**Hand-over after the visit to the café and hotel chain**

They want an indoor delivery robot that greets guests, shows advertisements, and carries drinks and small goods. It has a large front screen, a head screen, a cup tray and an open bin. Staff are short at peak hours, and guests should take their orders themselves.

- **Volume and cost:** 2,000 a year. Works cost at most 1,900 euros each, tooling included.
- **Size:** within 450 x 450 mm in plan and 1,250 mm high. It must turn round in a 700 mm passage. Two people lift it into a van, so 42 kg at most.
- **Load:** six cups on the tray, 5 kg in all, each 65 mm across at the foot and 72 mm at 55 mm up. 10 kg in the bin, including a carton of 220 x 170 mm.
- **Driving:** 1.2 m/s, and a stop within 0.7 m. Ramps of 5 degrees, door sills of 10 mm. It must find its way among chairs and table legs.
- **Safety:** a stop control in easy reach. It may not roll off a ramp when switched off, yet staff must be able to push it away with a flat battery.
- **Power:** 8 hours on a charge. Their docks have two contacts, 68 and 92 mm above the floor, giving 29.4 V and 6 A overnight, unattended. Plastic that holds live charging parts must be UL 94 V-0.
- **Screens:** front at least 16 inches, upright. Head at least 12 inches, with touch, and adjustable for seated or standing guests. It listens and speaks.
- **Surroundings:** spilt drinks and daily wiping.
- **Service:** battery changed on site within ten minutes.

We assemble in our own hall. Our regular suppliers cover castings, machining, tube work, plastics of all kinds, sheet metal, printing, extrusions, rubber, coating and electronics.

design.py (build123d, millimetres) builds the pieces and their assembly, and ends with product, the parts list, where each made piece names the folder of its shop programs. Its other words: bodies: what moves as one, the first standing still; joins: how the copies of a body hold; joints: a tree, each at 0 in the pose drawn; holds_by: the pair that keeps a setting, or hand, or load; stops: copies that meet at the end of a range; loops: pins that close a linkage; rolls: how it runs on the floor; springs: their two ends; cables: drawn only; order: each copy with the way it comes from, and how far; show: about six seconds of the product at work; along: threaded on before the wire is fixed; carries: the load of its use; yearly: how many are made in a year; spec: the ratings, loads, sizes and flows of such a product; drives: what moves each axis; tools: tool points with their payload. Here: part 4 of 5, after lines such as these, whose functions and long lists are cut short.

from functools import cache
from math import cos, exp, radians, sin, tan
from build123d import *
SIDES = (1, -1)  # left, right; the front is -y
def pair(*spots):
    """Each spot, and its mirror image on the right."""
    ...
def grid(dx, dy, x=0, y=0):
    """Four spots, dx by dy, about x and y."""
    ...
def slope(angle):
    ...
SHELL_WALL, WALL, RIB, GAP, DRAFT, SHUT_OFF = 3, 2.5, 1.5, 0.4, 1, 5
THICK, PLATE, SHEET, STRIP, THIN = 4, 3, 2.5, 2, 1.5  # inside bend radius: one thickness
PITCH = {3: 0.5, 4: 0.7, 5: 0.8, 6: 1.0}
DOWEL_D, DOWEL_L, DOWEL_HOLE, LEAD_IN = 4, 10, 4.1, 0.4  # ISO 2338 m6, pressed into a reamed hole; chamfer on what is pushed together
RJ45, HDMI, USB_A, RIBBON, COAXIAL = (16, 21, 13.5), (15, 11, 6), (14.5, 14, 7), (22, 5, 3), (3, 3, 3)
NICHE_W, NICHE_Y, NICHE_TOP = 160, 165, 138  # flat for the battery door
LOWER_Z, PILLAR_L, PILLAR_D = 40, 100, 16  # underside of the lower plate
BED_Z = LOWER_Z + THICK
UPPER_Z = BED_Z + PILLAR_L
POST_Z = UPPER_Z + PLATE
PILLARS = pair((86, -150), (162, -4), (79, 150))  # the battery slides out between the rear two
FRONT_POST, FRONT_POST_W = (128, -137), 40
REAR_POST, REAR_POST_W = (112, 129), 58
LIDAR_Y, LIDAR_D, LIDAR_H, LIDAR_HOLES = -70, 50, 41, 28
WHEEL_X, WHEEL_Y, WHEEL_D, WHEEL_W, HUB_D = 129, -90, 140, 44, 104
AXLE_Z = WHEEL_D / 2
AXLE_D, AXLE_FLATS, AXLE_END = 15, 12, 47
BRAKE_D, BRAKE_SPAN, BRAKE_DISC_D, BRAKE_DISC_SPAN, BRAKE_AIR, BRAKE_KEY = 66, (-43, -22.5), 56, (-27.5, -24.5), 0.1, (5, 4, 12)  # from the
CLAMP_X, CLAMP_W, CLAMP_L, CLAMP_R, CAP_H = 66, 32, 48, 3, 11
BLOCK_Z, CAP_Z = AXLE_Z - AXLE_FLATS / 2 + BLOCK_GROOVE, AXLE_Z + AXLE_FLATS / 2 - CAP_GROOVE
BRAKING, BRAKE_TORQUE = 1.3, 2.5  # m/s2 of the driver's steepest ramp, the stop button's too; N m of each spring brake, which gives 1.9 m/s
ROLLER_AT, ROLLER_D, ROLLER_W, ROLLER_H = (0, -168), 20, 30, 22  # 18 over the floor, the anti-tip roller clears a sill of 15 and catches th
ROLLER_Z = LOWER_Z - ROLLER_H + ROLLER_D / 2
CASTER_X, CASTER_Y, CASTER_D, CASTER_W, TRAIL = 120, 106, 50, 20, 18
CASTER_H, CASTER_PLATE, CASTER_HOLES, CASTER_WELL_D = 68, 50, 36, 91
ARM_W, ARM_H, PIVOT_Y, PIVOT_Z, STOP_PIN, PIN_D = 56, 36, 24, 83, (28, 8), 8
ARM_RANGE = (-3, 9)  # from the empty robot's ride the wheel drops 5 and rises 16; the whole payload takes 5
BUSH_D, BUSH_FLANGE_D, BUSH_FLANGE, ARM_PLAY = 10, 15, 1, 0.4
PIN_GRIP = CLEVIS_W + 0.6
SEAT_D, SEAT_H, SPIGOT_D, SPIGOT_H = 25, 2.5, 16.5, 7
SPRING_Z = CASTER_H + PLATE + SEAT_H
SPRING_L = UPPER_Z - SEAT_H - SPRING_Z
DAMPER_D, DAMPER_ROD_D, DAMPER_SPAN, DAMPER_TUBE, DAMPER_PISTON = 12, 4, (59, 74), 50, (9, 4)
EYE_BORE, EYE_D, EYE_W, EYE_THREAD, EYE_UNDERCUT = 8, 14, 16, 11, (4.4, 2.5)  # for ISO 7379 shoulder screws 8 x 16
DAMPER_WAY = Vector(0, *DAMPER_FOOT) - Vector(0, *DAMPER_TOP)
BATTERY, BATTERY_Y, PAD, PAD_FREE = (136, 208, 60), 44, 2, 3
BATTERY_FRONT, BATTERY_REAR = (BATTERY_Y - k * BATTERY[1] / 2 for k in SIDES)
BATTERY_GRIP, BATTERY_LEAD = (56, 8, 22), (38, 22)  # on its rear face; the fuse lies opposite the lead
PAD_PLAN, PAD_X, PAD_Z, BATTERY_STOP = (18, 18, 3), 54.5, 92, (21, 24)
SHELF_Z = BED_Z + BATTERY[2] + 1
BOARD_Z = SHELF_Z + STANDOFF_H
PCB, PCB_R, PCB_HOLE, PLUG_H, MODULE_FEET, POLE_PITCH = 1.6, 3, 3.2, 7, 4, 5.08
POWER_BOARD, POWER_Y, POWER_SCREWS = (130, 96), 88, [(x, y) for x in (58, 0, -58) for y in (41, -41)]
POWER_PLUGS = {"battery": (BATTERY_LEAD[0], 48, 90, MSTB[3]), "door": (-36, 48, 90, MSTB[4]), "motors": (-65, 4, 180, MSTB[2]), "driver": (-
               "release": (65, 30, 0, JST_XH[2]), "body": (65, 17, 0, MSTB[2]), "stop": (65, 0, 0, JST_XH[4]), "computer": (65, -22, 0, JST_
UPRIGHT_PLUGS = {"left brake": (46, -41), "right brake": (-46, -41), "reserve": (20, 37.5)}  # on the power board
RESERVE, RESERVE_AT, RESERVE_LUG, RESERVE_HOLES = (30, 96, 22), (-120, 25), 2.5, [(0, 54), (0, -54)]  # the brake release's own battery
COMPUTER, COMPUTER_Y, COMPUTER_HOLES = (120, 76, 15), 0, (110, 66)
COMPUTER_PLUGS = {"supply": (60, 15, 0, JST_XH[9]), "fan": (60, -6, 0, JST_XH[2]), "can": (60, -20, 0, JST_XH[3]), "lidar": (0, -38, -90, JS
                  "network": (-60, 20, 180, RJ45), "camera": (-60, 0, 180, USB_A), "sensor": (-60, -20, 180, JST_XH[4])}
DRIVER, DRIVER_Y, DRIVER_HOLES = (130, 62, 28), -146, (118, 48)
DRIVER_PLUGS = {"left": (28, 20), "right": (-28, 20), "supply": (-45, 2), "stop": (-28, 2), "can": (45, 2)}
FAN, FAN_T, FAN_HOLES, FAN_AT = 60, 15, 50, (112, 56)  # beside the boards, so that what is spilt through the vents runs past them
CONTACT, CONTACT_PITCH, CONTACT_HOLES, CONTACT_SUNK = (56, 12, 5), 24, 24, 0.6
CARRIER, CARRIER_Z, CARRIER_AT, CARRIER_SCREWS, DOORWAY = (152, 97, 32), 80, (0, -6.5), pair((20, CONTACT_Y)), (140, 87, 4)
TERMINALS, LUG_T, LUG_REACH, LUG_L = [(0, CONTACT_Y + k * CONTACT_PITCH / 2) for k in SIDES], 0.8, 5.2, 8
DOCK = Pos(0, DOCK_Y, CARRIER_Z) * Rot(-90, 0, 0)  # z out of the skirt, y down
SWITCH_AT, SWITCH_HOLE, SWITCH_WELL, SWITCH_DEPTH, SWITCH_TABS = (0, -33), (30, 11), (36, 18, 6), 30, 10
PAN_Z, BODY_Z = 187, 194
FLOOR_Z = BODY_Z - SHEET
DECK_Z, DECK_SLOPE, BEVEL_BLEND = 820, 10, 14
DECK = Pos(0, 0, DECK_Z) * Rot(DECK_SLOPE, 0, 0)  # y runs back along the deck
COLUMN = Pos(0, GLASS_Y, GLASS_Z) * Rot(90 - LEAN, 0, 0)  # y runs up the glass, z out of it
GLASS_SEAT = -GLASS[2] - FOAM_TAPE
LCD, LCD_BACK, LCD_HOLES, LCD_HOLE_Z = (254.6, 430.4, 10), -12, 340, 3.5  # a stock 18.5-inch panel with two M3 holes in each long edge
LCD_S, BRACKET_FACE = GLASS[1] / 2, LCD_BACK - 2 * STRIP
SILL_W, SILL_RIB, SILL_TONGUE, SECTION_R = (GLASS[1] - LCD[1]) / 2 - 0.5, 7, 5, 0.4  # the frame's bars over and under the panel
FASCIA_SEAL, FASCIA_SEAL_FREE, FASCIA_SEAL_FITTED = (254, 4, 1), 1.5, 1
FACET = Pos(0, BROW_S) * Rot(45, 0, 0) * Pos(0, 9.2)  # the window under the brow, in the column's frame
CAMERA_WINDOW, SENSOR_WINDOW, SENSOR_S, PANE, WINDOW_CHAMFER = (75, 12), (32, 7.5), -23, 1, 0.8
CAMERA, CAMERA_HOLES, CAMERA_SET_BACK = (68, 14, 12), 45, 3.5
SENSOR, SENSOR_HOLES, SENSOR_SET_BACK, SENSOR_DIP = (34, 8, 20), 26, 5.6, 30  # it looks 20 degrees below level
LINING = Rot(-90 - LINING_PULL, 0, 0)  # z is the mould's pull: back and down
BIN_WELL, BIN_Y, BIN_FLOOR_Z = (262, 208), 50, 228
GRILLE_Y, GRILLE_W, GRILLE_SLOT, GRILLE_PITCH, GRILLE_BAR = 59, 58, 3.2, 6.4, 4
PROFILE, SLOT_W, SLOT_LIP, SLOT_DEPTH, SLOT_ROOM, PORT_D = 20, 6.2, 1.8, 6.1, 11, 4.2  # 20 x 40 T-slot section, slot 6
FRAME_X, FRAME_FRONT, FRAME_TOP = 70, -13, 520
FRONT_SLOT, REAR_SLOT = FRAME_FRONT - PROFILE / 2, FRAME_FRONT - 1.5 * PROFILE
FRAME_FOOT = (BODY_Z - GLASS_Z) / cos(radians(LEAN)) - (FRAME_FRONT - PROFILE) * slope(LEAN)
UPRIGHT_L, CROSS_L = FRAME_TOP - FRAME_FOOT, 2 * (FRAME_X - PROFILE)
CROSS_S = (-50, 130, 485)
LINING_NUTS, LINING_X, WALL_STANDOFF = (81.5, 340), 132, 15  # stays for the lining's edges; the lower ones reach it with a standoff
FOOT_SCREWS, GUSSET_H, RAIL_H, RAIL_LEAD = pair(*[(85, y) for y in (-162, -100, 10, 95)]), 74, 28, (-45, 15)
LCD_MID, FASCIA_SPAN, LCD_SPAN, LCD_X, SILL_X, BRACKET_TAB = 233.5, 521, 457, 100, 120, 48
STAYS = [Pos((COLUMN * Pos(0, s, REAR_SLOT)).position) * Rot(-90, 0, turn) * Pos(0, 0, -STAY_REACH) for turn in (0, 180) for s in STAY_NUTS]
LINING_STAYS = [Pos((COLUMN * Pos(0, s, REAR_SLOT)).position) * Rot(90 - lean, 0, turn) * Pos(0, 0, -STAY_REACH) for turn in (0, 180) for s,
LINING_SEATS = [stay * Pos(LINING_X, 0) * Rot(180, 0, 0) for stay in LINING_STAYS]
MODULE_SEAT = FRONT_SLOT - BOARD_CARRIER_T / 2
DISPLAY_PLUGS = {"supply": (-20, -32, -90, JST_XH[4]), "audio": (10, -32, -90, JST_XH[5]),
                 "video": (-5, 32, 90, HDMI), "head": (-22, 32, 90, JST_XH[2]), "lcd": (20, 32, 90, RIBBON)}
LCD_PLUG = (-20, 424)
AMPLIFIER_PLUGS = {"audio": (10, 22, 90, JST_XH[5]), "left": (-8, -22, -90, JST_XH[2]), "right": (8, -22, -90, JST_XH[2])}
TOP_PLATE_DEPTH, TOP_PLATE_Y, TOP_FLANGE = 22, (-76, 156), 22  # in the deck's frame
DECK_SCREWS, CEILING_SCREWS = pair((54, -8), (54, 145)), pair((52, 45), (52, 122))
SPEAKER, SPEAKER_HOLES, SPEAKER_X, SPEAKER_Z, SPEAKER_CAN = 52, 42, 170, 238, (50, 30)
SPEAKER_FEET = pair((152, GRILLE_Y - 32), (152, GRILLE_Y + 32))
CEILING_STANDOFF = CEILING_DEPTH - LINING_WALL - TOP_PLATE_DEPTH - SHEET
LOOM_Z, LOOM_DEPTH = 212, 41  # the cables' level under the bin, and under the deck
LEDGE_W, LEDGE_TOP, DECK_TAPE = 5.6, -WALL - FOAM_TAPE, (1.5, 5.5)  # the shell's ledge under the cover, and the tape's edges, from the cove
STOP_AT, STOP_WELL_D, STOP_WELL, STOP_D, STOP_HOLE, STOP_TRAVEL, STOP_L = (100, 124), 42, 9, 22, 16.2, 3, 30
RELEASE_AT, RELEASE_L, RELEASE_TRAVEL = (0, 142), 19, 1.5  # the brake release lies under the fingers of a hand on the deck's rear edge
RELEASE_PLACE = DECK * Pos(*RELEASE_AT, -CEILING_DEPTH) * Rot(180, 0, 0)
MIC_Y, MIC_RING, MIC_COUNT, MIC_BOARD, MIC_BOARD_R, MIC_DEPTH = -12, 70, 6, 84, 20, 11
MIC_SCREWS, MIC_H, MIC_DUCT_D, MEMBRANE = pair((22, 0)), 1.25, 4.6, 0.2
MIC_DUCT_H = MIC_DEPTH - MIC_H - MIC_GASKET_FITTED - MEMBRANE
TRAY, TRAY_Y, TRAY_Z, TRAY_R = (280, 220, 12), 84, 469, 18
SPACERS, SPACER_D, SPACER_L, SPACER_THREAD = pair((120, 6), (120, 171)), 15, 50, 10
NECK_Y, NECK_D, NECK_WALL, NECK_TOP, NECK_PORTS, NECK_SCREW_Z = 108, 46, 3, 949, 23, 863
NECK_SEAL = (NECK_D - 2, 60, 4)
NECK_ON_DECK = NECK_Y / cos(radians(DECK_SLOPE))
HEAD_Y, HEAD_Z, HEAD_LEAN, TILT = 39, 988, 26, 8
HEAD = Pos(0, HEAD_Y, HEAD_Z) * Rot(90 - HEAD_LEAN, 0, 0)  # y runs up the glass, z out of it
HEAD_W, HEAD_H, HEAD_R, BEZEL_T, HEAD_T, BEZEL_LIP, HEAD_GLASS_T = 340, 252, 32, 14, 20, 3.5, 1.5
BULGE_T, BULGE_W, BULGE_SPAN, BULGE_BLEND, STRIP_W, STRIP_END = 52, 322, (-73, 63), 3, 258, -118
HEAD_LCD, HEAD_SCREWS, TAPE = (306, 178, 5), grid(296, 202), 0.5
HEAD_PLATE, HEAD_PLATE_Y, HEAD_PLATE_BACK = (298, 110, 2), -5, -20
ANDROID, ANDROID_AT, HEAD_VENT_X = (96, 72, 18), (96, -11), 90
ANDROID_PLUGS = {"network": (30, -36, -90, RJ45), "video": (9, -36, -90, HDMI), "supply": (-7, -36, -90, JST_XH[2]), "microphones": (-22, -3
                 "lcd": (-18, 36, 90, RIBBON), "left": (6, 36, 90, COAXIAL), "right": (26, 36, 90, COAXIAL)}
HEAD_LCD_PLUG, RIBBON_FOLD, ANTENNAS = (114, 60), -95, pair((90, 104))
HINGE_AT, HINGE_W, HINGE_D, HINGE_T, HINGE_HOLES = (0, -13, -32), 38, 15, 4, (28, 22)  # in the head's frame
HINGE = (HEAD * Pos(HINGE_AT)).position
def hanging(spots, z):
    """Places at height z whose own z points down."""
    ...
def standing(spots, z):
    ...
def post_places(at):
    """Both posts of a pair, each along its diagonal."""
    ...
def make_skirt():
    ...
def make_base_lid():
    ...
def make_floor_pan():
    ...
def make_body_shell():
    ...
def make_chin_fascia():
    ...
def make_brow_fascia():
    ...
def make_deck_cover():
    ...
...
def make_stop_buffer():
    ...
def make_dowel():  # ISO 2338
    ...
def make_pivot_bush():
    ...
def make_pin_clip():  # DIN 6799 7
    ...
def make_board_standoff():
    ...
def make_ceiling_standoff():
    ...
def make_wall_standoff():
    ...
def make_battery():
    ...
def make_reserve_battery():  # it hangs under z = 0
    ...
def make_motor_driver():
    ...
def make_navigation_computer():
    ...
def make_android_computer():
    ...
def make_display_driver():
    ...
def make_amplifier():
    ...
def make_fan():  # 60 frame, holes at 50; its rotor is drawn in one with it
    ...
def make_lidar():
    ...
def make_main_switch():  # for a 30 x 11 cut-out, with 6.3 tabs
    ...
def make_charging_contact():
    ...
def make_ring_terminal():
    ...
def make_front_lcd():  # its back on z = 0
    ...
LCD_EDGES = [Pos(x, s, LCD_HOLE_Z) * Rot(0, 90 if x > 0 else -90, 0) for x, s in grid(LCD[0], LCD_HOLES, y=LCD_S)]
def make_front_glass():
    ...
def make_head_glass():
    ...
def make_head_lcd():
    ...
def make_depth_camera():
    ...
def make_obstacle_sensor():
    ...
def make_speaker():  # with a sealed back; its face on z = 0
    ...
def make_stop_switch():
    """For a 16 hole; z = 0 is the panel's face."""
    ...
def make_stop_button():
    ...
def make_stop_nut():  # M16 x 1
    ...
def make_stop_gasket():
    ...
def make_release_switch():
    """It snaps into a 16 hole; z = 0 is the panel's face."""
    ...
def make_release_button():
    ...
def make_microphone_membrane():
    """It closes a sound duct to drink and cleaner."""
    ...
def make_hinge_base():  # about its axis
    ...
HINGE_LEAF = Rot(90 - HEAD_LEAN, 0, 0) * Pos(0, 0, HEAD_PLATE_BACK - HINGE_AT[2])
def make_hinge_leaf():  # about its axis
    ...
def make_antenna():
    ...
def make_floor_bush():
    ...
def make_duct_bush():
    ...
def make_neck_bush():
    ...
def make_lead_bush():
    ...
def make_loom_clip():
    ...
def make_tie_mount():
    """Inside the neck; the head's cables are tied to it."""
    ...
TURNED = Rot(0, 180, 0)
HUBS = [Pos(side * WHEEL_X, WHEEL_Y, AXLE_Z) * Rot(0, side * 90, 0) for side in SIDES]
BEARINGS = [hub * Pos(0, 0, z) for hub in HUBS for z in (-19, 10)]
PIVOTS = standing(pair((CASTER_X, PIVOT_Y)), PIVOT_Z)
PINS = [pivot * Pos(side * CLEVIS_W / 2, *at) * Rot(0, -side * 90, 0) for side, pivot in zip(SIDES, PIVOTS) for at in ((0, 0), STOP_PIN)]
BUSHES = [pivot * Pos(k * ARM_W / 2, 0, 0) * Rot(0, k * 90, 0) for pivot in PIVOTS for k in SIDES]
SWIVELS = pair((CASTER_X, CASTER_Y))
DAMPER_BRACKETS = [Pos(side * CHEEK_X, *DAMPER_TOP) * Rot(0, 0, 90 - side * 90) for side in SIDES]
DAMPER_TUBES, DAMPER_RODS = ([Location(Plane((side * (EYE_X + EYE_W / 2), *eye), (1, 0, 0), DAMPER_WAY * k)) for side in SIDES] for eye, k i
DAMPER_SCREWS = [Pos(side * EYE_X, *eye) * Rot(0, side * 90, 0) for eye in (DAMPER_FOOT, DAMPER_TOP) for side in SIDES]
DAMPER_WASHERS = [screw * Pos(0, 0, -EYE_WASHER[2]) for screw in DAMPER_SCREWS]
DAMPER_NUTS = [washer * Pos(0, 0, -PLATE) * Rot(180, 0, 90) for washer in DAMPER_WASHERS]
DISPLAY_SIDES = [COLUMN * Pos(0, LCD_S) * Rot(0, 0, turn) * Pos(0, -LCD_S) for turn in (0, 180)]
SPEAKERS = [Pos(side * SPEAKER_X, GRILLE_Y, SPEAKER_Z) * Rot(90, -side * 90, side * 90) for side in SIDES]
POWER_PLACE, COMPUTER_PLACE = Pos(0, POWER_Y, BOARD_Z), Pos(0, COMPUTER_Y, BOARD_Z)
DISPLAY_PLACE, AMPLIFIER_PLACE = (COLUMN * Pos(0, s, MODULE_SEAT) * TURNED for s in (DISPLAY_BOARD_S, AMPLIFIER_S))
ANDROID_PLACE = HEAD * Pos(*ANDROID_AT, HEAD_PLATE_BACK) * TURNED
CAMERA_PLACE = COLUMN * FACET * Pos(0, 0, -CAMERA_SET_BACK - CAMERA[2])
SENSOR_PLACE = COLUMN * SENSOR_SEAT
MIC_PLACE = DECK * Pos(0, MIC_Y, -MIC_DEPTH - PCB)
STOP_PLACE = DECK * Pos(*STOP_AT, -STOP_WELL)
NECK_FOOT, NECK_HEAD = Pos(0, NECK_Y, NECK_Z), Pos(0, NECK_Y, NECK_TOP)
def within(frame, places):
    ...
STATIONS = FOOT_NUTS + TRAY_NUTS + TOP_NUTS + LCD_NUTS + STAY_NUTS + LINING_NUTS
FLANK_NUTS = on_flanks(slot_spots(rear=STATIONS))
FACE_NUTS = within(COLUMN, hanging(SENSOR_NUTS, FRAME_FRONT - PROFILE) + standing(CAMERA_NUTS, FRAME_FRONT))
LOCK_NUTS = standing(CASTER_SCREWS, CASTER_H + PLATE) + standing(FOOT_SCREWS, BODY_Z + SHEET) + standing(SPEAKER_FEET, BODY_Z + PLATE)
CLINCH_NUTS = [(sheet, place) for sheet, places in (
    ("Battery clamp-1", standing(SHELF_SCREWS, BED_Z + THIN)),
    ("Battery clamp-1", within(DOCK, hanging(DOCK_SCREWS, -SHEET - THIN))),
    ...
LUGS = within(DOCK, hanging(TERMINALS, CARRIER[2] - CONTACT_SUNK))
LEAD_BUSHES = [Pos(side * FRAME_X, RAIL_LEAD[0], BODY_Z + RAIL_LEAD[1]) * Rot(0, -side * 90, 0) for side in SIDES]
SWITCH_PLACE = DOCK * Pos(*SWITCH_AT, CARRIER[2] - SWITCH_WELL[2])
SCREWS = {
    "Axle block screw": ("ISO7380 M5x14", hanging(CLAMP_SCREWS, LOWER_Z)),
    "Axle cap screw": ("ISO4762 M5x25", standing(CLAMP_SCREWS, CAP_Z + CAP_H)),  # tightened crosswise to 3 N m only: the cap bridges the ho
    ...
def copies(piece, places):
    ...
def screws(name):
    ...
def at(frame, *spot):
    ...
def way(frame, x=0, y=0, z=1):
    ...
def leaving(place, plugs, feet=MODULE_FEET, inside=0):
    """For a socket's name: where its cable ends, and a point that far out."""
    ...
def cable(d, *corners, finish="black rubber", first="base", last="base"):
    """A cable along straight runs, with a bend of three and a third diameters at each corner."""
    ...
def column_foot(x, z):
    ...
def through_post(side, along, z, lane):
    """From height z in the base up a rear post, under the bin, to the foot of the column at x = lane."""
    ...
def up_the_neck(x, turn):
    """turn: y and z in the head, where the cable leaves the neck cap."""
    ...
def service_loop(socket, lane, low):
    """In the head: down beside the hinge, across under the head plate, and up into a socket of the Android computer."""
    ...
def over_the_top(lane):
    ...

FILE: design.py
def wiring():
    power, computer = leaving(POWER_PLACE, POWER_PLUGS, 0, inside=7), leaving(COMPUTER_PLACE, COMPUTER_PLUGS, 0)
    display, amplifier, android = leaving(DISPLAY_PLACE, DISPLAY_PLUGS), leaving(AMPLIFIER_PLACE, AMPLIFIER_PLUGS), leaving(ANDROID_PLACE, ANDROID_PLUGS)
    level = BOARD_Z + PCB + PLUG_H / 2

    def driver(name, z):
        x, y = DRIVER_PLUGS[name]
        return [(x, DRIVER_Y + y, z), (x, DRIVER_Y + y, BED_Z + DRIVER[2] + PLUG_H)]

    def upright(name, z):
        x, y = UPRIGHT_PLUGS[name]
        return [(x, POWER_Y + y, z), (x, POWER_Y + y, level)]

    def head_ribbon():
        """320 long, folded behind the panel: the bezel can be swung down flat while the ribbon is plugged."""
        (x, y), back, front = HEAD_LCD_PLUG, HEAD_PLATE_BACK + HEAD_PLATE[2] + 2, -HEAD_GLASS_T - HEAD_LCD[2] - RIBBON[2] / 2
        top = ANDROID_AT[1] + ANDROID[1] / 2 + 14
        return [*android("lcd", 14), *[at(HEAD, x, *spot) for spot in ((top, back), (RIBBON_FOLD, back), (RIBBON_FOLD, front), (y, front))]]

    reserve = Vector(RESERVE_AT[0] + RESERVE[0] / 2, RESERVE_AT[1] + 40, UPPER_Z - 4)
    cell, high, ribbon = Vector(BATTERY_LEAD[0], BATTERY_REAR + 3, BED_Z + BATTERY_LEAD[1]), UPPER_Z - 10, LCD_BACK - 2
    runs = [
        cable(5, cell, (cell.X, power("battery", 34)[1].Y, cell.Z), *power("battery", 34)[::-1], finish="red rubber"),
        cable(5, *power("motors", 17), (-82, 56, high), (-82, -120, high), *driver("supply", high), finish="red rubber"),
        cable(3, *power("driver", 11), (-76, 30, high), (-76, -114, high), *driver("stop", high), finish="yellow rubber"),
        cable(4.5, *power("computer", 14), *computer("supply", 19)[::-1]),
        cable(3, *computer("can", 16), (76, -120, level), *driver("can", level)),
        cable(2, *computer("fan", FAN_AT[0] - COMPUTER[0] / 2), (FAN_AT[0], 12, high), (FAN_AT[0], FAN_AT[1] - FAN / 2, high)),
        cable(3, *computer("lidar", COMPUTER_Y - COMPUTER[1] / 2 - LIDAR_Y), (0, LIDAR_Y, UPPER_Z - PLATE)),
        cable(4.5, *power("body", 12), *through_post(1, -5, level + 4, 20), at(COLUMN, 20, 262, REAR_SLOT), *display("supply", 24)[::-1], finish="red rubber"),
        cable(3.5, *power("stop", 16), *through_post(1, 5, level - 2, 29), over_the_top(29), at(DECK, 29, 82, -45), at(DECK, STOP_AT[0], 82, -45),
              at(STOP_PLACE, 0, -16, 4 - STOP_L), at(STOP_PLACE, 0, -7.3, 4 - STOP_L), finish="yellow rubber"),
        cable(4.5, *computer("network", 28), *through_post(-1, 5.5, level - 2, -20), over_the_top(-20), *up_the_neck(-7, (4, -40)),
              *service_loop("network", (-46, 0, -42), -82), finish="blue rubber", last="head"),
        cable(3.5, *computer("camera", 36), *through_post(-1, 0, level + 5, -36), at(COLUMN, -36, 480, REAR_SLOT), at(COLUMN, -47, 513, REAR_SLOT),
              at(CAMERA_PLACE, -47, 0, CAMERA[2] / 2), at(CAMERA_PLACE, -CAMERA[0] / 2, 0, CAMERA[2] / 2)),
        cable(3, *computer("sensor", 42), *through_post(-1, -5, level + 10, -29), at(COLUMN, -31, SENSOR_S - 5, REAR_SLOT), at(SENSOR_PLACE, -38, 0, 12), at(SENSOR_PLACE, -SENSOR[0] / 2, 0, 12)),
        cable(5, *display("video", 30), at(COLUMN, -7, 450, REAR_SLOT), over_the_top(-7), *up_the_neck(-1.8, (8, -28)), *service_loop("video", (-52, 10, -28), -100), last="head"),
        cable(3, *display("head", 16), at(COLUMN, 22, 450, REAR_SLOT), over_the_top(22), *up_the_neck(6.4, (9, -40)), *service_loop("supply", (29, 8, -43), -106), finish="red rubber", last="head"),
        cable(3, at(MIC_PLACE, 0, 0, 0), at(DECK, 0, MIC_Y, 6 - LOOM_DEPTH), *up_the_neck(2.8, (3, -40)), *service_loop("microphones", (24, 1, -43), -110), last="head"),
        cable(3.5, display("audio", 0)[0], amplifier("audio", 0)[0]),
        cable(1, *display("lcd", 8), at(COLUMN, LCD_PLUG[0], LCD_PLUG[1] - 8, ribbon), at(COLUMN, *LCD_PLUG, ribbon), finish="white plastic"),
        cable(1, *head_ribbon(), finish="white plastic", first="head", last="head"),
        cable(2, reserve, reserve + Vector(40, 0), *upright("reserve", reserve.Z), finish="red rubber"),
        cable(3, *power("release", 10), *through_post(1, 0, level + 8, 36)[1:], over_the_top(36),
              *[at(RELEASE_PLACE, *spot, 4 - RELEASE_L) for spot in ((36, 80), (36, -21), (-24, -21), (-24, 0), (-8, 0))]),  # slack, to plug the switch outside its hole
    ]

    def door_loop(x, y, low, pole):
        """Slack in the door's hollow, which lets it be held 100 off while its plug goes in."""
        socket = power("door", 0)[0] + Vector(pole * POLE_PITCH, 0)
        return [(x, y, low), (socket.X, y, low), (socket.X, y, socket.Z), socket]

    for side, name, speaker, lug, (x, y) in zip(SIDES, ("left", "right"), SPEAKERS, LUGS, ANTENNAS):
        motor_x, brake_x, back = DRIVER_PLUGS[name][0], UPRIGHT_PLUGS[f"{name} brake"][0], WALL + 2 - HEAD_T
        coil, tab = Vector(side * (WHEEL_X + BRAKE_SPAN[0]), WHEEL_Y, AXLE_Z + 26), at(speaker, 0, -SPEAKER_CAN[0] / 2 - 3, 10)
        terminal, pole, lane = at(lug, LUG_REACH, 0, LUG_L), at(SWITCH_PLACE, side * SWITCH_TABS / 2, 3.1, 8 - SWITCH_DEPTH), NICHE_Y - 3 + side * 2
        rail = (RAIL_LEAD[0], BODY_Z + RAIL_LEAD[1])
        runs += [
            cable(5, (side * AXLE_END, WHEEL_Y, AXLE_Z), (motor_x, WHEEL_Y, AXLE_Z), (motor_x, WHEEL_Y, 104), *driver(name, 104)),
            cable(2.5, coil, (brake_x, coil.Y, coil.Z), (brake_x, coil.Y, high), *upright(f"{name} brake", high)),
            cable(2.8, pole, *door_loop(pole.X, pole.Y, 50 - side * 2, -1 - side / 2), finish="red rubber"),
            cable(2.5, terminal, (terminal.X, lane, terminal.Z), *door_loop(terminal.X, lane, 49, 1 - side / 2), finish="black rubber" if side > 0 else "red rubber"),
            cable(2.5, *amplifier(name, 10), at(COLUMN, side * 8, 162, REAR_SLOT), column_foot(side * 8, BODY_Z + 4), (side * 8, rail[0], BODY_Z + 4), (side * 42, rail[0], BODY_Z + 4),
                  (side * 58, *rail), (tab.X, *rail), tab - Vector(0, 16), tab),
            cable(1.2, *android(name, 29), at(HEAD, android(name, 0)[0].X, BULGE_SPAN[1] - 6, back), at(HEAD, x, y - 22, back), at(HEAD, x, y - 2, back), first="head", last="head"),
        ]
    return runs


if __name__ == "__main__":
    assembly = Compound(children=[
        Pos(0, 0, LOWER_Z) * make_lower_plate(),  # Lower plate-1
        Pos(0, 0, UPPER_Z) * make_upper_plate(),  # Upper plate-1
        *copies(make_pillar(), standing(PILLARS, BED_Z)),  # Pillar
        *copies(make_dowel(), standing(DOWELS, LOWER_Z)),  # Dowel
        *copies(make_axle_block(), standing(pair((CLAMP_X, WHEEL_Y)), BLOCK_Z)),  # Axle block
        *copies(make_axle_cap(), hanging(pair((CLAMP_X, WHEEL_Y)), CAP_Z)),  # Axle cap
        *copies(make_hub_stator(), HUBS),  # Hub motor stator
        *copies(make_hub_winding(), HUBS),  # Hub motor winding
        *copies(make_wheel_encoder(), HUBS),  # Wheel encoder
        *copies(make_hub_rotor(), HUBS),  # Hub motor rotor
        *copies(make_hub_cover(), HUBS),  # Hub motor cover
        *copies(make_tyre(), HUBS),  # Tyre
        *copies(make_brake_magnet(), HUBS),  # Brake magnet
        *copies(make_brake_disc(), HUBS),  # Brake disc
        *copies(make_bearing_inner_ring(), BEARINGS),  # Wheel bearing inner ring
        *copies(make_bearing_outer_ring(), BEARINGS),  # Wheel bearing outer ring
        *copies(make_pivot_bracket(), PIVOTS),  # Pivot bracket
        *copies(make_caster_arm(), PIVOTS),  # Caster arm
        *copies(make_pivot_bush(), BUSHES),  # Pivot bush
        *copies(make_pivot_pin(), PINS),  # Pivot pin
        *copies(make_pin_clip(), [pin * Pos(0, 0, PIN_GRIP + 0.05) for pin in PINS]),  # Pin clip
        *copies(make_stop_buffer(), [pin * Pos(0, 0, SHEET + ARM_PLAY) for pin in PINS[1::2]]),  # Stop buffer
        *copies(make_damper_bracket(), DAMPER_BRACKETS),  # Damper bracket
        *copies(make_damper_tube(), DAMPER_TUBES),  # Damper tube
        *copies(make_damper_rod(), DAMPER_RODS),  # Damper rod

        *copies(make_damper_screw(), DAMPER_SCREWS),  # Damper screw
        *copies(make_damper_washer(), DAMPER_WASHERS),  # Damper washer
        *copies(make_damper_nut(), DAMPER_NUTS),  # Damper nut
        *copies(make_caster_plate(), standing(SWIVELS, CASTER_H)),  # Caster plate
        *copies(make_caster_fork(), standing(SWIVELS, CASTER_H)),  # Caster fork
        *copies(make_caster_wheel(), [Pos(x, y + TRAIL, CASTER_D / 2) * Rot(0, 90, 0) for x, y in SWIVELS]),  # Caster wheel
        *copies(make_spring_seat(), standing(SWIVELS, SPRING_Z - SEAT_H) + hanging(SWIVELS, UPPER_Z)),  # Spring seat
        *copies(make_caster_spring(), standing(SWIVELS, SPRING_Z)),  # Caster spring
        Pos(*ROLLER_AT, LOWER_Z) * make_roller_fork(),  # Anti-tip fork-1
        Pos(*ROLLER_AT, ROLLER_Z) * Rot(0, 90, 0) * make_roller(),  # Anti-tip roller-1
        Pos(0, BATTERY_Y, BED_Z) * make_battery(),  # Battery-1
        *copies(make_battery_pad(), [Pos(side * PAD_X, BATTERY_FRONT - PAD, PAD_Z) * Rot(-90, 0, 0) for side in SIDES]),  # Battery pad
        Pos(*RESERVE_AT, UPPER_Z) * make_reserve_battery(),  # Reserve battery-1
        Pos(0, 0, BED_Z) * make_battery_clamp(),  # Battery clamp-1
        *copies(make_board_standoff(), standing(BOARD_SCREWS, SHELF_Z)),  # Board standoff
        POWER_PLACE * make_power_board(),  # Power board-1
        COMPUTER_PLACE * make_navigation_computer(),  # Navigation computer-1
        Pos(0, DRIVER_Y, BED_Z) * make_motor_driver(),  # Motor driver-1
        Pos(*FAN_AT, UPPER_Z - FAN_T) * make_fan(),  # Fan-1
        Pos(0, LIDAR_Y, UPPER_Z) * make_lidar(),  # Lidar-1
        Pos(0, 0, UPPER_Z - SHEET) * make_lidar_plate(),  # Lidar plate-1
        Pos(0, LIDAR_Y, POST_Z) * make_lidar_seal(),  # Lidar seal-1
        DOCK * make_contact_bracket(),  # Contact bracket-1
        DOCK * make_contact_carrier(),  # Contact carrier-1
        *copies(make_charging_contact(), within(DOCK, standing(TERMINALS, CARRIER[2] - CONTACT_SUNK))),  # Charging contact
        *copies(make_ring_terminal(), LUGS),  # Ring terminal
        *copies(make_lead_bush(), LEAD_BUSHES),  # Lead bush
        SWITCH_PLACE * make_main_switch(),  # Main switch-1
        Pos() * make_skirt(),  # Skirt-1
        Pos() * make_base_lid(),  # Base lid-1
        *copies(make_front_post(), within(Pos(0, 0, POST_Z), post_places(FRONT_POST))),  # Front post
        *copies(make_rear_post(), within(Pos(0, 0, POST_Z), post_places(REAR_POST))),  # Rear post
        *copies(make_duct_bush(), [post * Pos(0, 0, UPPER_Z) * TURNED for post in post_places(REAR_POST)]),  # Duct bush
        *copies(make_floor_bush(), [post * Pos(0, 0, BODY_Z) for post in post_places(REAR_POST)]),  # Floor bush
        Pos() * make_floor_pan(),  # Floor pan-1
        Pos(0, 0, FLOOR_Z) * make_floor_plate(),  # Floor plate-1
        Pos(0, 0, BODY_Z) * make_left_gusset(),  # Left gusset-1
        Pos(0, 0, BODY_Z) * make_right_gusset(),  # Right gusset-1
        *copies(make_upright(), [COLUMN * Pos(side * (FRAME_X - PROFILE / 2), FRAME_FOOT, FRAME_FRONT - PROFILE) * Rot(-90, 0, 0) for side in SIDES]),  # Upright
        *copies(make_cross_member(), [COLUMN * Pos(-CROSS_L / 2, s, FRONT_SLOT) * Rot(0, 90, 0) for s in CROSS_S]),  # Cross member
        *copies(make_slot_nut(), FLANK_NUTS + FACE_NUTS),  # Slot nut
        DECK * make_top_plate(),  # Top plate-1
        DECK * Pos(0, 0, -TOP_PLATE_DEPTH) * make_shoulder_strap(),  # Shoulder strap-1
        *copies(make_shell_stay(), STAYS + LINING_STAYS),  # Shell stay
        *copies(make_wall_standoff(), LINING_SEATS[::2]),  # Wall standoff
        *copies(make_ceiling_standoff(), within(DECK, hanging(CEILING_SCREWS, -TOP_PLATE_DEPTH - SHEET))),  # Ceiling standoff
        *copies(make_loom_clip(), [COLUMN * Pos(0, s, FRAME_FRONT - PROFILE - 8) for s in (CROSS_S[1], CROSS_S[2] - 15)]),  # Loom clip
        *copies(make_display_bracket(), [COLUMN * Pos(0, LCD_MID) * Rot(0, 0, turn) for turn in (0, 180)]),  # Display bracket
        COLUMN * Pos(0, 0, LCD_BACK) * make_front_lcd(),  # Front LCD-1
        COLUMN * make_front_glass(),  # Front glass-1
        *copies(make_lcd_rail(), [side * Rot(-90, 0, 0) for side in DISPLAY_SIDES]),  # LCD rail
        *copies(make_glass_sill(), [side * Location(Plane.YZ.offset(-LCD[0] / 2)) for side in DISPLAY_SIDES]),  # Glass sill
        *copies(make_fascia_seal(), [side * Pos(0, -(SILL_TONGUE + GAP) / 2, -WALL - FASCIA_SEAL_FITTED) for side in DISPLAY_SIDES]),  # Fascia seal
        COLUMN * Pos(0, LCD_S, GLASS_SEAT) * make_front_tape(),  # Front tape-1
        COLUMN * Pos(0, 0, MODULE_SEAT) * make_board_carrier(),  # Board carrier-1
        DISPLAY_PLACE * make_display_driver(),  # Display driver-1
        AMPLIFIER_PLACE * make_amplifier(),  # Amplifier-1
        COLUMN * make_camera_bracket(),  # Camera bracket-1
        CAMERA_PLACE * make_depth_camera(),  # Depth camera-1
        COLUMN * make_sensor_plate(),  # Sensor plate-1
        SENSOR_PLACE * make_obstacle_sensor(),  # Obstacle sensor-1
        *copies(make_speaker_bracket(), [Pos(side * SPEAKER_X, GRILLE_Y, BODY_Z) * Rot(0, 0, 90 - side * 90) for side in SIDES]),  # Speaker bracket
        *copies(make_speaker(), SPEAKERS),  # Speaker
        Pos() * make_body_shell(),  # Body shell-1
        COLUMN * make_chin_fascia(),  # Chin fascia-1
        COLUMN * make_brow_fascia(),  # Brow fascia-1
        COLUMN * Pos(0, SENSOR_S, -PANE - GAP) * make_sensor_window(),  # Sensor window-1
        COLUMN * FACET * Pos(0, PANE / 2, -PANE - GAP) * make_camera_window(),  # Camera window-1
        LINING * make_bay_lining(),  # Bay lining-1
        Pos() * make_bin(),  # Bin-1
        Pos(0, 0, TRAY_Z) * make_tray_support(),  # Tray support-1
        Pos(0, 0, TRAY_Z) * make_tray_plate(),  # Tray plate-1
        *copies(make_tray_spacer(), standing(SPACERS, TRAY_Z + TRAY[2])),  # Tray spacer
        Pos(0, 0, TRAY_Z + TRAY[2] + SPACER_L) * make_cup_plate(),  # Cup plate-1
        DECK * make_deck_cover(),  # Deck cover-1
        DECK * Pos(0, 0, LEDGE_TOP) * make_deck_tape(),  # Deck tape-1
        DECK * Pos(0, NECK_ON_DECK + NECK_SEAL[2] / 2 * slope(DECK_SLOPE)) * make_neck_seal(),  # Neck seal-1
        *copies(make_microphone_membrane(), within(DECK * Pos(0, MIC_Y, -MIC_DUCT_H), PolarLocations(MIC_RING / 2, MIC_COUNT))),  # Microphone membrane
        MIC_PLACE * make_microphone_board(),  # Microphone board-1
        MIC_PLACE * Pos(0, 0, PCB + MIC_H) * make_microphone_gasket(),  # Microphone gasket-1
        STOP_PLACE * make_stop_switch(),  # Stop switch-1
        STOP_PLACE * make_stop_button(),  # Stop button-1
        STOP_PLACE * Pos(0, 0, -WALL) * make_stop_nut(),  # Stop switch nut-1
        STOP_PLACE * make_stop_gasket(),  # Stop gasket-1
        RELEASE_PLACE * make_release_switch(),  # Release switch-1
        RELEASE_PLACE * make_release_button(),  # Release button-1
        DECK * make_neck_collar(),  # Neck collar-1
        NECK_FOOT * make_neck_socket(),  # Neck socket-1
        NECK_FOOT * make_neck(),  # Neck-1
        *copies(make_tie_mount(), [Pos(0, NECK_Y, NECK_SCREW_Z) * Rot(0, 0, turn) for turn in (0, 180)]),  # Tie mount
        NECK_HEAD * make_yoke(),  # Yoke-1
        NECK_HEAD * Pos(0, 0, THICK) * make_neck_bush(),  # Neck bush-1
        NECK_HEAD * make_neck_cap(),  # Neck cap-1
        Pos(HINGE) * make_hinge_base(),  # Hinge base-1
        Pos(HINGE) * make_hinge_leaf(),  # Hinge leaf-1
        HEAD * Pos(0, 0, HEAD_PLATE_BACK) * make_head_plate(),  # Head plate-1
        ANDROID_PLACE * make_android_computer(),  # Android computer-1
        *copies(make_antenna(), within(HEAD, standing(ANTENNAS, WALL - HEAD_T))),  # Antenna
        HEAD * make_head_cover(),  # Head cover-1
        HEAD * make_head_bezel(),  # Head bezel-1
        HEAD * Pos(0, 0, -HEAD_GLASS_T) * make_head_lcd(),  # Head LCD-1
        HEAD * Pos(0, 0, -HEAD_GLASS_T - TAPE) * make_glass_tape(),  # Glass tape-1
        HEAD * make_head_glass(),  # Head glass-1
        *copies(make_floor_stud(), standing(FOOT_SCREWS + SPEAKER_FEET, FLOOR_Z)),  # Floor stud
        *copies(make_lock_nut(), [place * Rot(0, 0, 90) for place in LOCK_NUTS]),  # Lock nut
        *copies(make_clinch_nut(), [place for _, place in CLINCH_NUTS]),  # Clinch nut
        *copies(make_small_clinch_nut(), within(ANDROID_PLACE, hanging(module_holes(ANDROID), -HEAD_PLATE[2]))),  # Small clinch nut
        *screws("Axle block screw"),  # Axle block screw
        *screws("Axle cap screw"),  # Axle cap screw
        *screws("Pivot bracket screw"),  # Pivot bracket screw
        *screws("Caster screw"),  # Caster screw
        *screws("Roller screw"),  # Roller screw
        *screws("Damper bracket screw"),  # Damper bracket screw
        *screws("Reserve battery screw"),  # Reserve battery screw
        *screws("Seat screw"),  # Seat screw
        *screws("Battery clamp screw"),  # Battery clamp screw
        *screws("Driver screw"),  # Driver screw
        *screws("Board screw"),  # Board screw
        *screws("Contact bracket screw"),  # Contact bracket screw
        *screws("Carrier screw"),  # Carrier screw
        *screws("Terminal screw"),  # Terminal screw
        *screws("Contact screw"),  # Contact screw
        *screws("Pillar screw"),  # Pillar screw
        *screws("Fan screw"),  # Fan screw
        *screws("Lidar screw"),  # Lidar screw
        *screws("Lidar plate screw"),  # Lidar plate screw
        *screws("Lid screw"),  # Lid screw
        *screws("Skirt screw"),  # Skirt screw
        *screws("Post screw"),  # Post screw
        *screws("Shell screw"),  # Shell screw
        *screws("Stay screw"),  # Stay screw
        *screws("Shoulder screw"),  # Shoulder screw
        *screws("Bin screw"),  # Bin screw
        *screws("Frame bolt"),  # Frame bolt
        *screws("Frame screw"),  # Frame screw
        *screws("LCD screw"),  # LCD screw
        *screws("LCD rail screw"),  # LCD rail screw
        *screws("Sill screw"),  # Sill screw
        *screws("Module screw"),  # Module screw
        *screws("Android screw"),  # Android screw
        *screws("Sensor screw"),  # Sensor screw
        *screws("Fascia screw"),  # Fascia screw
        *screws("Speaker screw"),  # Speaker screw
        *screws("Deck screw"),  # Deck screw
        *screws("Microphone board screw"),  # Microphone board screw
        *screws("Collar screw"),  # Collar screw
        *screws("Lining screw"),  # Lining screw
        *screws("Tray screw"),  # Tray screw
        *screws("Spacer screw"),  # Spacer screw
        *screws("Cup plate screw"),  # Cup plate screw
        *screws("Socket screw"),  # Socket screw
        *screws("Neck screw"),  # Neck screw
        *screws("Tie mount screw"),  # Tie mount screw
        *screws("Neck cap screw"),  # Neck cap screw
        *screws("Hinge base screw"),  # Hinge base screw
        *screws("Hinge leaf screw"),  # Hinge leaf screw
        *screws("Head plate screw"),  # Head plate screw
        *screws("Bezel screw"),  # Bezel screw
    ])


# ---------------------------------------------------------------- the product

BLACK, WHITE, GREY = "#2b2b2c plastic", "#f3f3f4 plastic", "#9c9c9e plastic"
BLACK_PAINT = "#262627 paint"
GLOSS = "#060607 paint"
STEEL, PLATE_STEEL, SHEET_ALLOY, SECTION_ALLOY, BAR_ALLOY = "steel DC01", "mild steel S235", "aluminium 5052-H32", "aluminium 6063-T6", "aluminium 6061-T6"
MADE = [
    ("ABS", BLACK, "Skirt, Base lid, Floor pan, Body shell, Chin fascia, Brow fascia, Deck cover, Neck collar, Neck cap, Board carrier"),
    ("ABS", WHITE, "Bay lining, Bin, Cup plate"),
    ("ABS", GREY, "Tray plate"),
    ("PC-ABS", BLACK, "Head bezel, Head cover"),
    ("PC-ABS V0", BLACK, "Contact carrier"),  # flame-retardant: it carries the charging contacts and the main switch
    ("PA6-GF30", BLACK, "Spring seat"),
    ("acrylic", "#0a0a0c plastic", "Camera window, Sensor window"),  # black, but clear to infrared
    ("foam", "black rubber", "Battery pad, Glass tape, Front tape, Deck tape, Fascia seal, Neck seal, Lidar seal, Microphone gasket"),
    (PLATE_STEEL, "zinc steel", "Lower plate"),
    (STEEL, "zinc steel", "Upper plate, Floor plate, Pivot bracket, Caster arm, Battery clamp, Contact bracket, Left gusset, Right gusset, Top plate, Camera bracket, Sensor plate, Speaker bracket"),
    (STEEL, "zinc steel", "Lidar plate, Damper bracket, Shell stay, Shoulder strap"),
    (STEEL, "#8f8f91 paint", "Tray support"),
    (PLATE_STEEL, BLACK_PAINT, "Yoke"),
    (SHEET_ALLOY, "aluminium", "Display bracket, Head plate"),
    (SECTION_ALLOY, "aluminium", "Upright, Cross member, Neck socket"),
    (SECTION_ALLOY, BLACK_PAINT, "Front post, Rear post, Neck, LCD rail, Glass sill"),
    (BAR_ALLOY, "aluminium", "Pillar, Axle block, Axle cap"),
    ("stainless steel 303", "stainless steel", "Tray spacer"),
    ("cold-heading steel C10C", "zinc steel", "Pivot pin"),
    ("spring steel", "blackened steel", "Caster spring"),
    ("brass C360", "nickel", "Charging contact"),
    ("FR4", "green plastic", "Power board, Microphone board"),
]
HUB_MOTOR = f"5.5 inch direct-drive servo hub motor 24 V 150 W 5 N m, with spring-applied brake {BRAKE_TORQUE} N m, 1024-line encoder, two 6002-2RS bearings and solid tyre"
ROLLER = "inset roller 20 x 30 mm on a four-hole plate, 22 high, polyurethane tread, rated 50 kg"
DAMPER = "oil damper 12 mm with two bushed eyes, 74 long, 15 stroke, 5 N s/mm drawn out and 1.5 pushed in"
RELEASE = "snap-in momentary push button for a 16 mm hole, NO contact 30 V 2 A, IP65"
CASTER = "swivel caster 50 mm, ball race, polyurethane tread, rated 40 kg"
STOP = "latching emergency stop switch for a 16 mm hole, two NC contacts 30 V 1 A, IP65"
FRICTION_HINGE = "torque hinge 2.5 N m with stops"


def bought(name, finish, grams, **more):
    return {"bought": name, "finish": finish, "grams": grams, **more}


def bought_screw(name, **more):
    """Machine screws come with a dry locking patch, which doesn't craze ABS."""
    standard = SCREWS[name][0]
    return {"bought": standard if standard.startswith("TAPPING") else f"{standard} with locking patch", **more}


def threads(spots, d, start, end, male=False, pitch=None):
    return [{"male": male, "d": d, "pitch": pitch or PITCH[d], "from": [x, y, start], "to": [x, y, end]} for x, y in spots]


def named(names, *numbers):
    return [f"{name}-{k}" for name in names.split(", ") for k in numbers or (1,)]


def span(first, last):
    return range(first, last + 1)


def put(names, coming=(0, 0, 1), travel=60):
    return {"put": [names] if isinstance(names, str) else names, "from": list(coming), "travel": travel}


def group(name, first, *steps):
    return {"group": name, "steps": [{"put": [first]}, *steps]}


def drive(name, numbers=None, room=12):
    """Steps that drive these screws, those of one direction at a time."""
    standard, places = SCREWS[name]
    batches = {}
    for k in numbers or span(1, len(places)):
        batches.setdefault(tuple(round(v, 5) for v in way(places[k - 1])), []).append(f"{name}-{k}")
    return [put(names, coming, float(standard.split("x")[1]) + room) for coming, names in batches.items()]


def clinched(sheet, *steps):
    """A sheet piece with its nuts pressed in, built aside."""
    nuts = [put(f"Clinch nut-{k}", way(place), 15) for k, (host, place) in enumerate(CLINCH_NUTS, 1) if host == f"{sheet}-1"]
    return group(sheet.lower(), f"{sheet}-1", *nuts, *steps)


def on_upright(stations, *hands):
    """Steps that drive the frame screws at these stations, on the left (1), the right (2) or both uprights."""
    return drive("Frame screw", [(k - 1) * len(STATIONS) + STATIONS.index(s) + 1 for k in hands for s in stations])


def wheel(k):
    return named("Hub motor rotor, Hub motor cover, Tyre, Brake disc", k) + named("Wheel bearing outer ring", 2 * k - 1, 2 * k)


def running_gear(k):
    """Steps that fit one side's hub motor and sprung caster."""
    outward, pins = (SIDES[k - 1], 0, 0), (2 * k - 1, 2 * k)
    return [
        put(wheel(k) + named("Hub motor stator, Hub motor winding, Wheel encoder, Brake magnet", k) + named("Wheel bearing inner ring", *pins)),
        put(f"Axle cap-{k}"),
        group(f"caster {k}", f"Caster arm-{k}", put(f"Pivot bush-{pins[0]}", (1, 0, 0), 10), put(f"Pivot bush-{pins[1]}", (-1, 0, 0), 10), put(f"Spring seat-{k}"), *drive("Seat screw", [k]),
              put(named("Caster plate, Caster fork, Caster wheel", k), BELOW), *drive("Caster screw", span(4 * k - 3, 4 * k)), put(named("Lock nut", *span(4 * k - 3, 4 * k)), travel=30),
              put(f"Stop buffer-{k}", outward)),
        put(f"@caster {k}", travel=120),
        put(named("Pivot pin", *pins), outward, 75),
        put(named("Pin clip", *pins), way(PINS[pins[0] - 1], -1, 0, 0), 15),
    ]


def damper_top(k):
    """Steps that hang one side's damper on its bracket; the nut is held while the screw is driven."""
    outward = (SIDES[k - 1], 0, 0)
    return [put(f"Damper washer-{k + 2}", outward), put(named("Damper tube, Damper rod", k), outward), put(f"Damper nut-{k + 2}", BELOW), put(f"Damper screw-{k + 2}", outward, 40)]


def damper_foot(k):
    """Steps that screw one side's damper to its caster arm."""
    return [put(named("Damper washer, Damper nut", k), (0, 2, 1), 90), put(f"Damper screw-{k}", (SIDES[k - 1], 0, 0), 40)]


BELOW, AHEAD, BEHIND = (0, 0, -1), (0, -1, 0), (0, 1, 0)
HANDS = (("left", 1), ("right", 2))
STUDS = named("Floor stud", *span(1, len(FOOT_SCREWS + SPEAKER_FEET)))
MEMBRANES = named("Microphone membrane", *span(1, MIC_COUNT))
DAMPER_RANGE = [length - DAMPER_WAY.length for length in DAMPER_SPAN]
ON_FLANKS, ON_FACES = span(1, len(FLANK_NUTS)), span(len(FLANK_NUTS) + 1, len(FLANK_NUTS + FACE_NUTS))

product = {
    "name": "Indoor delivery robot with head screen, front display and tray",
    "yearly": 2000,
    "pieces": {
        **{name: {"folder": name.lower().replace(" ", "_"), "material": material, "finish": finish} for material, finish, names in MADE for name in names.split(", ")},
        **{name: bought_screw(name) for name in SCREWS},
        **{name: bought_screw(name, finish="blackened steel") for name in ("Shell screw", "Bezel screw")},
        **{name: bought_screw(name, finish="stainless steel") for name in ("Lining screw", "Spacer screw", "Cup plate screw")},
        "Hub motor stator": bought(HUB_MOTOR, "steel", 820, material="steel"),
        "Hub motor winding": bought(HUB_MOTOR, "copper", 260, material="copper"),
        "Wheel encoder": bought(HUB_MOTOR, "green plastic", 8),
        "Hub motor rotor": bought(HUB_MOTOR, BLACK_PAINT, 790, material="steel"),
        "Hub motor cover": bought(HUB_MOTOR, BLACK_PAINT, 110, material="aluminium"),
        "Tyre": bought(HUB_MOTOR, "black rubber", 330),
        "Brake magnet": bought(HUB_MOTOR, "blackened steel", 350, material="steel"),
        "Brake disc": bought(HUB_MOTOR, "steel", 30),
        "Wheel bearing inner ring": bought(HUB_MOTOR, "steel", 10),
        "Wheel bearing outer ring": bought(HUB_MOTOR, "steel", 21),
        "Caster plate": bought(CASTER, "blackened steel", 65),
        "Caster fork": bought(CASTER, "blackened steel", 70),
        "Caster wheel": bought(CASTER, "black rubber", 48),
        "Anti-tip fork": bought(ROLLER, "blackened steel", 38),
        "Anti-tip roller": bought(ROLLER, "black plastic", 10),
        "Damper tube": bought(DAMPER, "blackened steel", 38, material="steel"),
        "Damper rod": bought(DAMPER, "steel", 16, material="steel"),
        "Damper screw": bought("shoulder screw ISO 7379 8 x 16, M6, with locking patch", "blackened steel", 14, material="steel", threads=threads([(0, 0)], 6, -EYE_UNDERCUT[1], -EYE_THREAD, male=True)),
        "Damper washer": {"bought": "ISO7089 M6"},
        "Damper nut": {"bought": "ISO4032 M6"},  # 8 N m; the screw's patch locks it
        "Stop buffer": bought("polyurethane tube 12 x 8, 90 Shore A, cut to 58", "black rubber", 4, material="TPU"),
        "Dowel": {"bought": f"ISO2338 {DOWEL_D}x{DOWEL_L}"},
        "Pivot bush": bought("flanged plain bush 8 x 10 x 4, polymer", "grey plastic", 0.3, material="acetal (POM)"),
        "Pin clip": {"bought": "DIN6799 7"},
        "Board standoff": {"bought": "STANDOFF M3x8"},
        "Floor stud": {"bought": "STUD M5x15"},
        "Lock nut": {"bought": "ISO7040 M5"},
        "Clinch nut": {"bought": "CLINCH M4"},
        "Small clinch nut": {"bought": "CLINCH M3"},
        "Ring terminal": bought("angled ring terminal M3 for 1 mm2", "nickel", 0.6, material="copper"),
        "Slot nut": bought("T-slot nut M5 for slot 6, with spring ball", "zinc steel", 2, material="steel", threads=threads([(0, 0)], 5, -0.6, -5)),
        **{name: bought(f"hexagon standoff M4 x {length:g}, male and female", "zinc steel", grams, material="steel", threads=threads([(0, 0)], 4, 0, -6, male=True) + threads([(0, 0)], 4, length, length - 10))
           for name, length, grams in (("Ceiling standoff", CEILING_STANDOFF, 10), ("Wall standoff", WALL_STANDOFF, 6))},
        "Battery": bought("lithium-ion battery 25.2 V 31.5 Ah, 7S9P, with protection board, thermistor, charge gauge and 15 A blade fuse", "#24508c plastic", 4200),
        "Reserve battery": bought("NiMH standby battery 21.6 V 300 mAh in a case with two lugs, with resettable fuse", "#2f6b3a plastic", 140),
        "Motor driver": bought(f"two-channel hub servo driver 24 V, 2 x 15 A continuous and 30 A peak, CAN, stop input, brake output 1 A, ramps set to {BRAKING} m/s2", "aluminium", 380),
        "Navigation computer": bought("navigation computer 12 V 10 W with inertial unit, watchdog, CAN, USB and Ethernet", "#1d5c38 plastic", 160),
        "Android computer": bought("Android board 12 V 8 W, eight cores, Wi-Fi, eDP and HDMI", "#1d5c38 plastic", 120),
        "Display driver": bought("HDMI to LVDS display driver 12 V 2 W", "#1d5c38 plastic", 55),
        "Amplifier": bought("stereo amplifier 12 V 2 x 5 W", "#1d5c38 plastic", 35),
        "Fan": bought("fan 60 x 15, 12 V 1 W", "black plastic", 35),
        "Lidar": bought("360 degree lidar 5 V 2 W, range 25 m", "#1b1b1c plastic", 110, threads=threads(grid(LIDAR_HOLES, LIDAR_HOLES), 3, 0, 7)),
        "Main switch": bought("snap-in rocker switch 30 V 16 A for a 30 x 11 cut-out", "black plastic", 9),

        "Depth camera": bought("USB depth camera 5 V 2 W", "black plastic", 25, threads=threads(pair((CAMERA_HOLES / 2, 0)), 3, 0, 5)),
        "Obstacle sensor": bought("infrared time-of-flight sensor 5 V 0.5 W", "black plastic", 6, threads=threads(pair((SENSOR_HOLES / 2, 0)), 3, 0, 5)),
        "Speaker": bought("speaker 52 mm with sealed back, 4 ohm 5 W", "black plastic", 85),
        "Antenna": bought("self-adhesive Wi-Fi antenna", "black plastic", 2),
        "Front LCD": bought("18.5 inch LVDS LCD panel 12 V 16 W, 430.4 x 254.6, side mounting", "zinc steel", 1600, threads=[
            {"male": False, "d": 3, "pitch": PITCH[3], "from": list(edge.position), "to": list(at(edge, 0, 0, -4))} for edge in LCD_EDGES]),
        "Front glass": bought("toughened cover glass 269 x 479 x 2", GLOSS, 645, material="glass"),
        "Head LCD": bought("13.3 inch eDP LCD panel with touch, 4 W", "zinc steel", 290),
        "Head glass": bought("toughened cover glass 332 x 244 x 1.5", GLOSS, 295, material="glass"),
        "Stop switch": bought(STOP, "black plastic", 12, threads=threads([(0, 0)], 16, 0, -10, male=True, pitch=1)),
        "Stop button": bought(STOP, "#f2480f plastic", 4),
        "Stop switch nut": bought("panel nut M16 x 1", "black plastic", 1, threads=threads([(0, 0)], 16, 0, -4, pitch=1)),
        "Stop gasket": bought("panel gasket 16 x 21 x 1", "black rubber", 0.2, material="rubber EPDM"),
        "Release switch": bought(RELEASE, "white plastic", 5),
        "Release button": bought(RELEASE, "grey plastic", 1),
        "Microphone membrane": bought("self-adhesive acoustic vent 4.6 mm, ePTFE, IP67", "black plastic", 0.01),
        "Hinge base": bought(FRICTION_HINGE, "zinc steel", 42, material="steel"),
        "Hinge leaf": bought(FRICTION_HINGE, "zinc steel", 62, material="steel", threads=[
            {"male": False, "d": 4, "pitch": PITCH[4], "from": list(at(HINGE_LEAF, x, y, 0)), "to": list(at(HINGE_LEAF, x, y, -HINGE_T))} for x, y in grid(*HINGE_HOLES)]),
        "Duct bush": bought("snap-in cable bush 25 x 13 for 3 mm sheet", "black plastic", 0.3, material="PA6"),
        "Floor bush": bought("snap-in cable bush 25 x 13 for 2.5 mm sheet", "black plastic", 0.3, material="PA6"),
        "Neck bush": bought("snap-in cable bush 28 x 14 for 4 mm sheet", "black plastic", 0.3, material="PA6"),
        "Lead bush": bought("snap-in cable bush 10 for 2.5 mm sheet", "black plastic", 0.1, material="PA6"),
        "Loom clip": bought("flat cable clamp 86 mm on foam tape", "white plastic", 4, material="PA6"),
        "Tie mount": bought("cable tie mount with M3 thread", "black plastic", 1, material="PA6", threads=[
            {"male": False, "d": 3, "pitch": PITCH[3], "from": [NECK_D / 2 - NECK_WALL, 0, 0], "to": [NECK_D / 2 - NECK_WALL - 7, 0, 0]}]),
    },
    "bodies": {
        "base": ["Lower plate-1"],
        **{f"{hand} wheel": wheel(k) for hand, k in HANDS},
        **{f"{hand} caster arm": named("Caster arm, Caster plate, Spring seat, Seat screw, Damper screw, Damper washer, Damper nut", k) + named("Pivot bush", 2 * k - 1, 2 * k) + named("Caster screw, Lock nut", *span(4 * k - 3, 4 * k)) for hand, k in HANDS},
        **{f"{hand} caster fork": named("Caster fork", k) for hand, k in HANDS},
        **{f"{hand} caster wheel": named("Caster wheel", k) for hand, k in HANDS},
        **{f"{hand} damper tube": named("Damper tube", k) for hand, k in HANDS},
        **{f"{hand} damper rod": named("Damper rod", k) for hand, k in HANDS},
        "anti-tip roller": ["Anti-tip roller-1"],
        "head": named("Hinge leaf, Head plate, Android computer, Head cover, Head bezel, Head LCD, Glass tape, Head glass") + named("Antenna", 1, 2)
        + named("Hinge leaf screw, Bezel screw, Android screw, Small clinch nut", *span(1, 4)) + named("Head plate screw", *span(1, 8)),
        "stop button": ["Stop button-1"],
        "release button": ["Release button-1"],
    },
    "joins": [
        # self-clinching parts: the sheet flows into their undercut, which is drawn as a plain shank
        *[[standoff, "Battery clamp-1", "press"] for standoff in named("Board standoff", *span(1, len(BOARD_SCREWS)))],
        *[[stud, "Floor plate-1", "press"] for stud in STUDS],
        *[[f"Clinch nut-{k}", sheet, "press"] for k, (sheet, _) in enumerate(CLINCH_NUTS, 1)],
        *[[nut, "Head plate-1", "press"] for nut in named("Small clinch nut", *span(1, 4))],
        # dowels, bushes and switches
        *[[dowel, "Lower plate-1", "press"] for dowel in named("Dowel", *span(1, len(DOWELS)))],
        *[[f"Pivot bush-{k}", f"Caster arm-{(k + 1) // 2}", "press"] for k in span(1, 4)],
        *[[f"{bush}-{k}", sheet, "snap"] for bush, sheet in (("Duct bush", "Upper plate-1"), ("Floor bush", "Floor plate-1")) for k in (1, 2)],
        ["Lead bush-1", "Left gusset-1", "snap"], ["Lead bush-2", "Right gusset-1", "snap"], ["Neck bush-1", "Yoke-1", "snap"],
        ["Main switch-1", "Contact carrier-1", "snap"], ["Release switch-1", "Bay lining-1", "snap"],
        # self-adhesive parts, optical bonds and bonding tape
        ["Battery pad-1", "Battery clamp-1", "glue"], ["Battery pad-2", "Battery clamp-1", "glue"], ["Lidar seal-1", "Upper plate-1", "glue"], ["Microphone gasket-1", "Deck cover-1", "glue"],
        ["Loom clip-1", "Cross member-2", "glue"], ["Loom clip-2", "Cross member-3", "glue"],
        ["Antenna-1", "Head cover-1", "glue"], ["Antenna-2", "Head cover-1", "glue"],
        ["Front glass-1", "Front LCD-1", "glue"], ["Head LCD-1", "Head glass-1", "glue"], ["Head glass-1", "Glass tape-1", "glue"], ["Glass tape-1", "Head bezel-1", "glue"],
        *[["Front tape-1", piece, "glue"] for piece in ["Front glass-1"] + named("LCD rail, Glass sill", 1, 2)],
        *[[f"Fascia seal-{k}", f"Glass sill-{k}", "glue"] for k in (1, 2)],
        ["Deck tape-1", "Body shell-1", "glue"], ["Deck tape-1", "Deck cover-1", "glue"], ["Neck seal-1", "Deck cover-1", "glue"],
        *[[membrane, "Deck cover-1", "glue"] for membrane in MEMBRANES],
        ["Camera window-1", "Brow fascia-1", "glue"], ["Sensor window-1", "Chin fascia-1", "glue"],
    ],
    "joints": [
        *[joint for (hand, k), side in zip(HANDS, SIDES) for joint in (
            {"name": f"{hand} wheel", "type": "hinge", "on": "base", "moves": f"{hand} wheel", "at": [side * WHEEL_X, WHEEL_Y, AXLE_Z], "axis": [1, 0, 0]},
            {"name": f"{hand} suspension", "type": "hinge", "on": "base", "moves": f"{hand} caster arm", "at": [side * CASTER_X, PIVOT_Y, PIVOT_Z], "axis": [1, 0, 0], "range": list(ARM_RANGE)},
            {"name": f"{hand} caster swivel", "type": "hinge", "on": f"{hand} caster arm", "moves": f"{hand} caster fork", "at": [side * CASTER_X, CASTER_Y, CASTER_H - 7], "axis": [0, 0, 1]},
            {"name": f"{hand} caster wheel", "type": "hinge", "on": f"{hand} caster fork", "moves": f"{hand} caster wheel", "at": [side * CASTER_X, CASTER_Y + TRAIL, CASTER_D / 2], "axis": [1, 0, 0]},
            {"name": f"{hand} damper eye", "type": "hinge", "on": "base", "moves": f"{hand} damper tube", "at": list(DAMPER_TUBES[k - 1].position), "axis": [1, 0, 0]},
            {"name": f"{hand} damper", "type": "slide", "on": f"{hand} damper tube", "moves": f"{hand} damper rod", "at": list(at(DAMPER_TUBES[k - 1], 0, 0, DAMPER_TUBE)), "axis": way(DAMPER_TUBES[k - 1]), "range": DAMPER_RANGE},
        )],
        {"name": "anti-tip roller", "type": "hinge", "on": "base", "moves": "anti-tip roller", "at": [*ROLLER_AT, ROLLER_Z], "axis": [1, 0, 0]},
        {"name": "head tilt", "type": "hinge", "on": "base", "moves": "head", "at": list(HINGE), "axis": [1, 0, 0], "range": [-TILT, TILT], "holds_by": ["Hinge base-1", "Hinge leaf-1"]},
        {"name": "stop button", "type": "slide", "on": "base", "moves": "stop button", "at": list(STOP_PLACE.position), "axis": way(DECK, z=-1), "range": [0, STOP_TRAVEL], "holds_by": ["Stop switch-1", "Stop button-1"]},
        {"name": "brake release", "type": "slide", "on": "base", "moves": "release button", "at": list(RELEASE_PLACE.position), "axis": way(RELEASE_PLACE, z=-1), "range": [0, RELEASE_TRAVEL], "holds_by": ["Release switch-1", "Release button-1"]},
    ],
    "loops": [{"between": [f"{hand} damper rod", f"{hand} caster arm"], "at": list(DAMPER_RODS[k - 1].position), "axis": [1, 0, 0]} for hand, k in HANDS],
    "stops": [
        *[{"joint": f"{hand} suspension", "at": end, "between": [f"Caster arm-{k}", f"Stop buffer-{k}"]} for hand, k in HANDS for end in ARM_RANGE],
        *[{"joint": "head tilt", "at": end, "between": ["Hinge leaf-1", "Hinge base-1"]} for end in (-TILT, TILT)],
        *[{"joint": "stop button", "at": end, "between": ["Stop button-1", "Stop switch-1"]} for end in (0, STOP_TRAVEL)],
        *[{"joint": "brake release", "at": end, "between": ["Release button-1", "Release switch-1"]} for end in (0, RELEASE_TRAVEL)],
    ],
    "springs": [{"copy": f"Caster spring-{k}", "from": [f"{hand} caster arm", [*SWIVELS[k - 1], SPRING_Z]], "to": ["base", [*SWIVELS[k - 1], SPRING_Z + SPRING_L]]} for hand, k in HANDS],
    # 982 degrees a second are 1.2 m/s, from which the driver stops in 0.55 m. Without power the brakes hold 71 N; loaded, a 5 degree ramp pulls with 45, so the navigation computer takes descents at 0.5 m/s
    "drives": [{"joint": f"{hand} wheel", "by": named("Hub motor stator, Hub motor rotor", k), "rated": 5, "peak": 9, "speed": 982, "brake": True} for hand, k in HANDS],
    "rolls": {"along": list(AHEAD), "wheels": [[f"{hand} wheel", f"Tyre-{k}"] for hand, k in HANDS] + [[f"{hand} caster wheel", f"Caster wheel-{k}"] for hand, k in HANDS]},
    "tools": [{"on": "Tray plate-1", "at": [0, TRAY_Y, TRAY_Z + TRAY[2]], "payload_kg": 5}, {"on": "Bin-1", "at": [0, BIN_Y, BIN_FLOOR_Z], "payload_kg": 10}],
    "carries": [{"on": ["Tray plate-1"], "newtons": 50}, {"on": ["Bin-1"], "newtons": 100}],
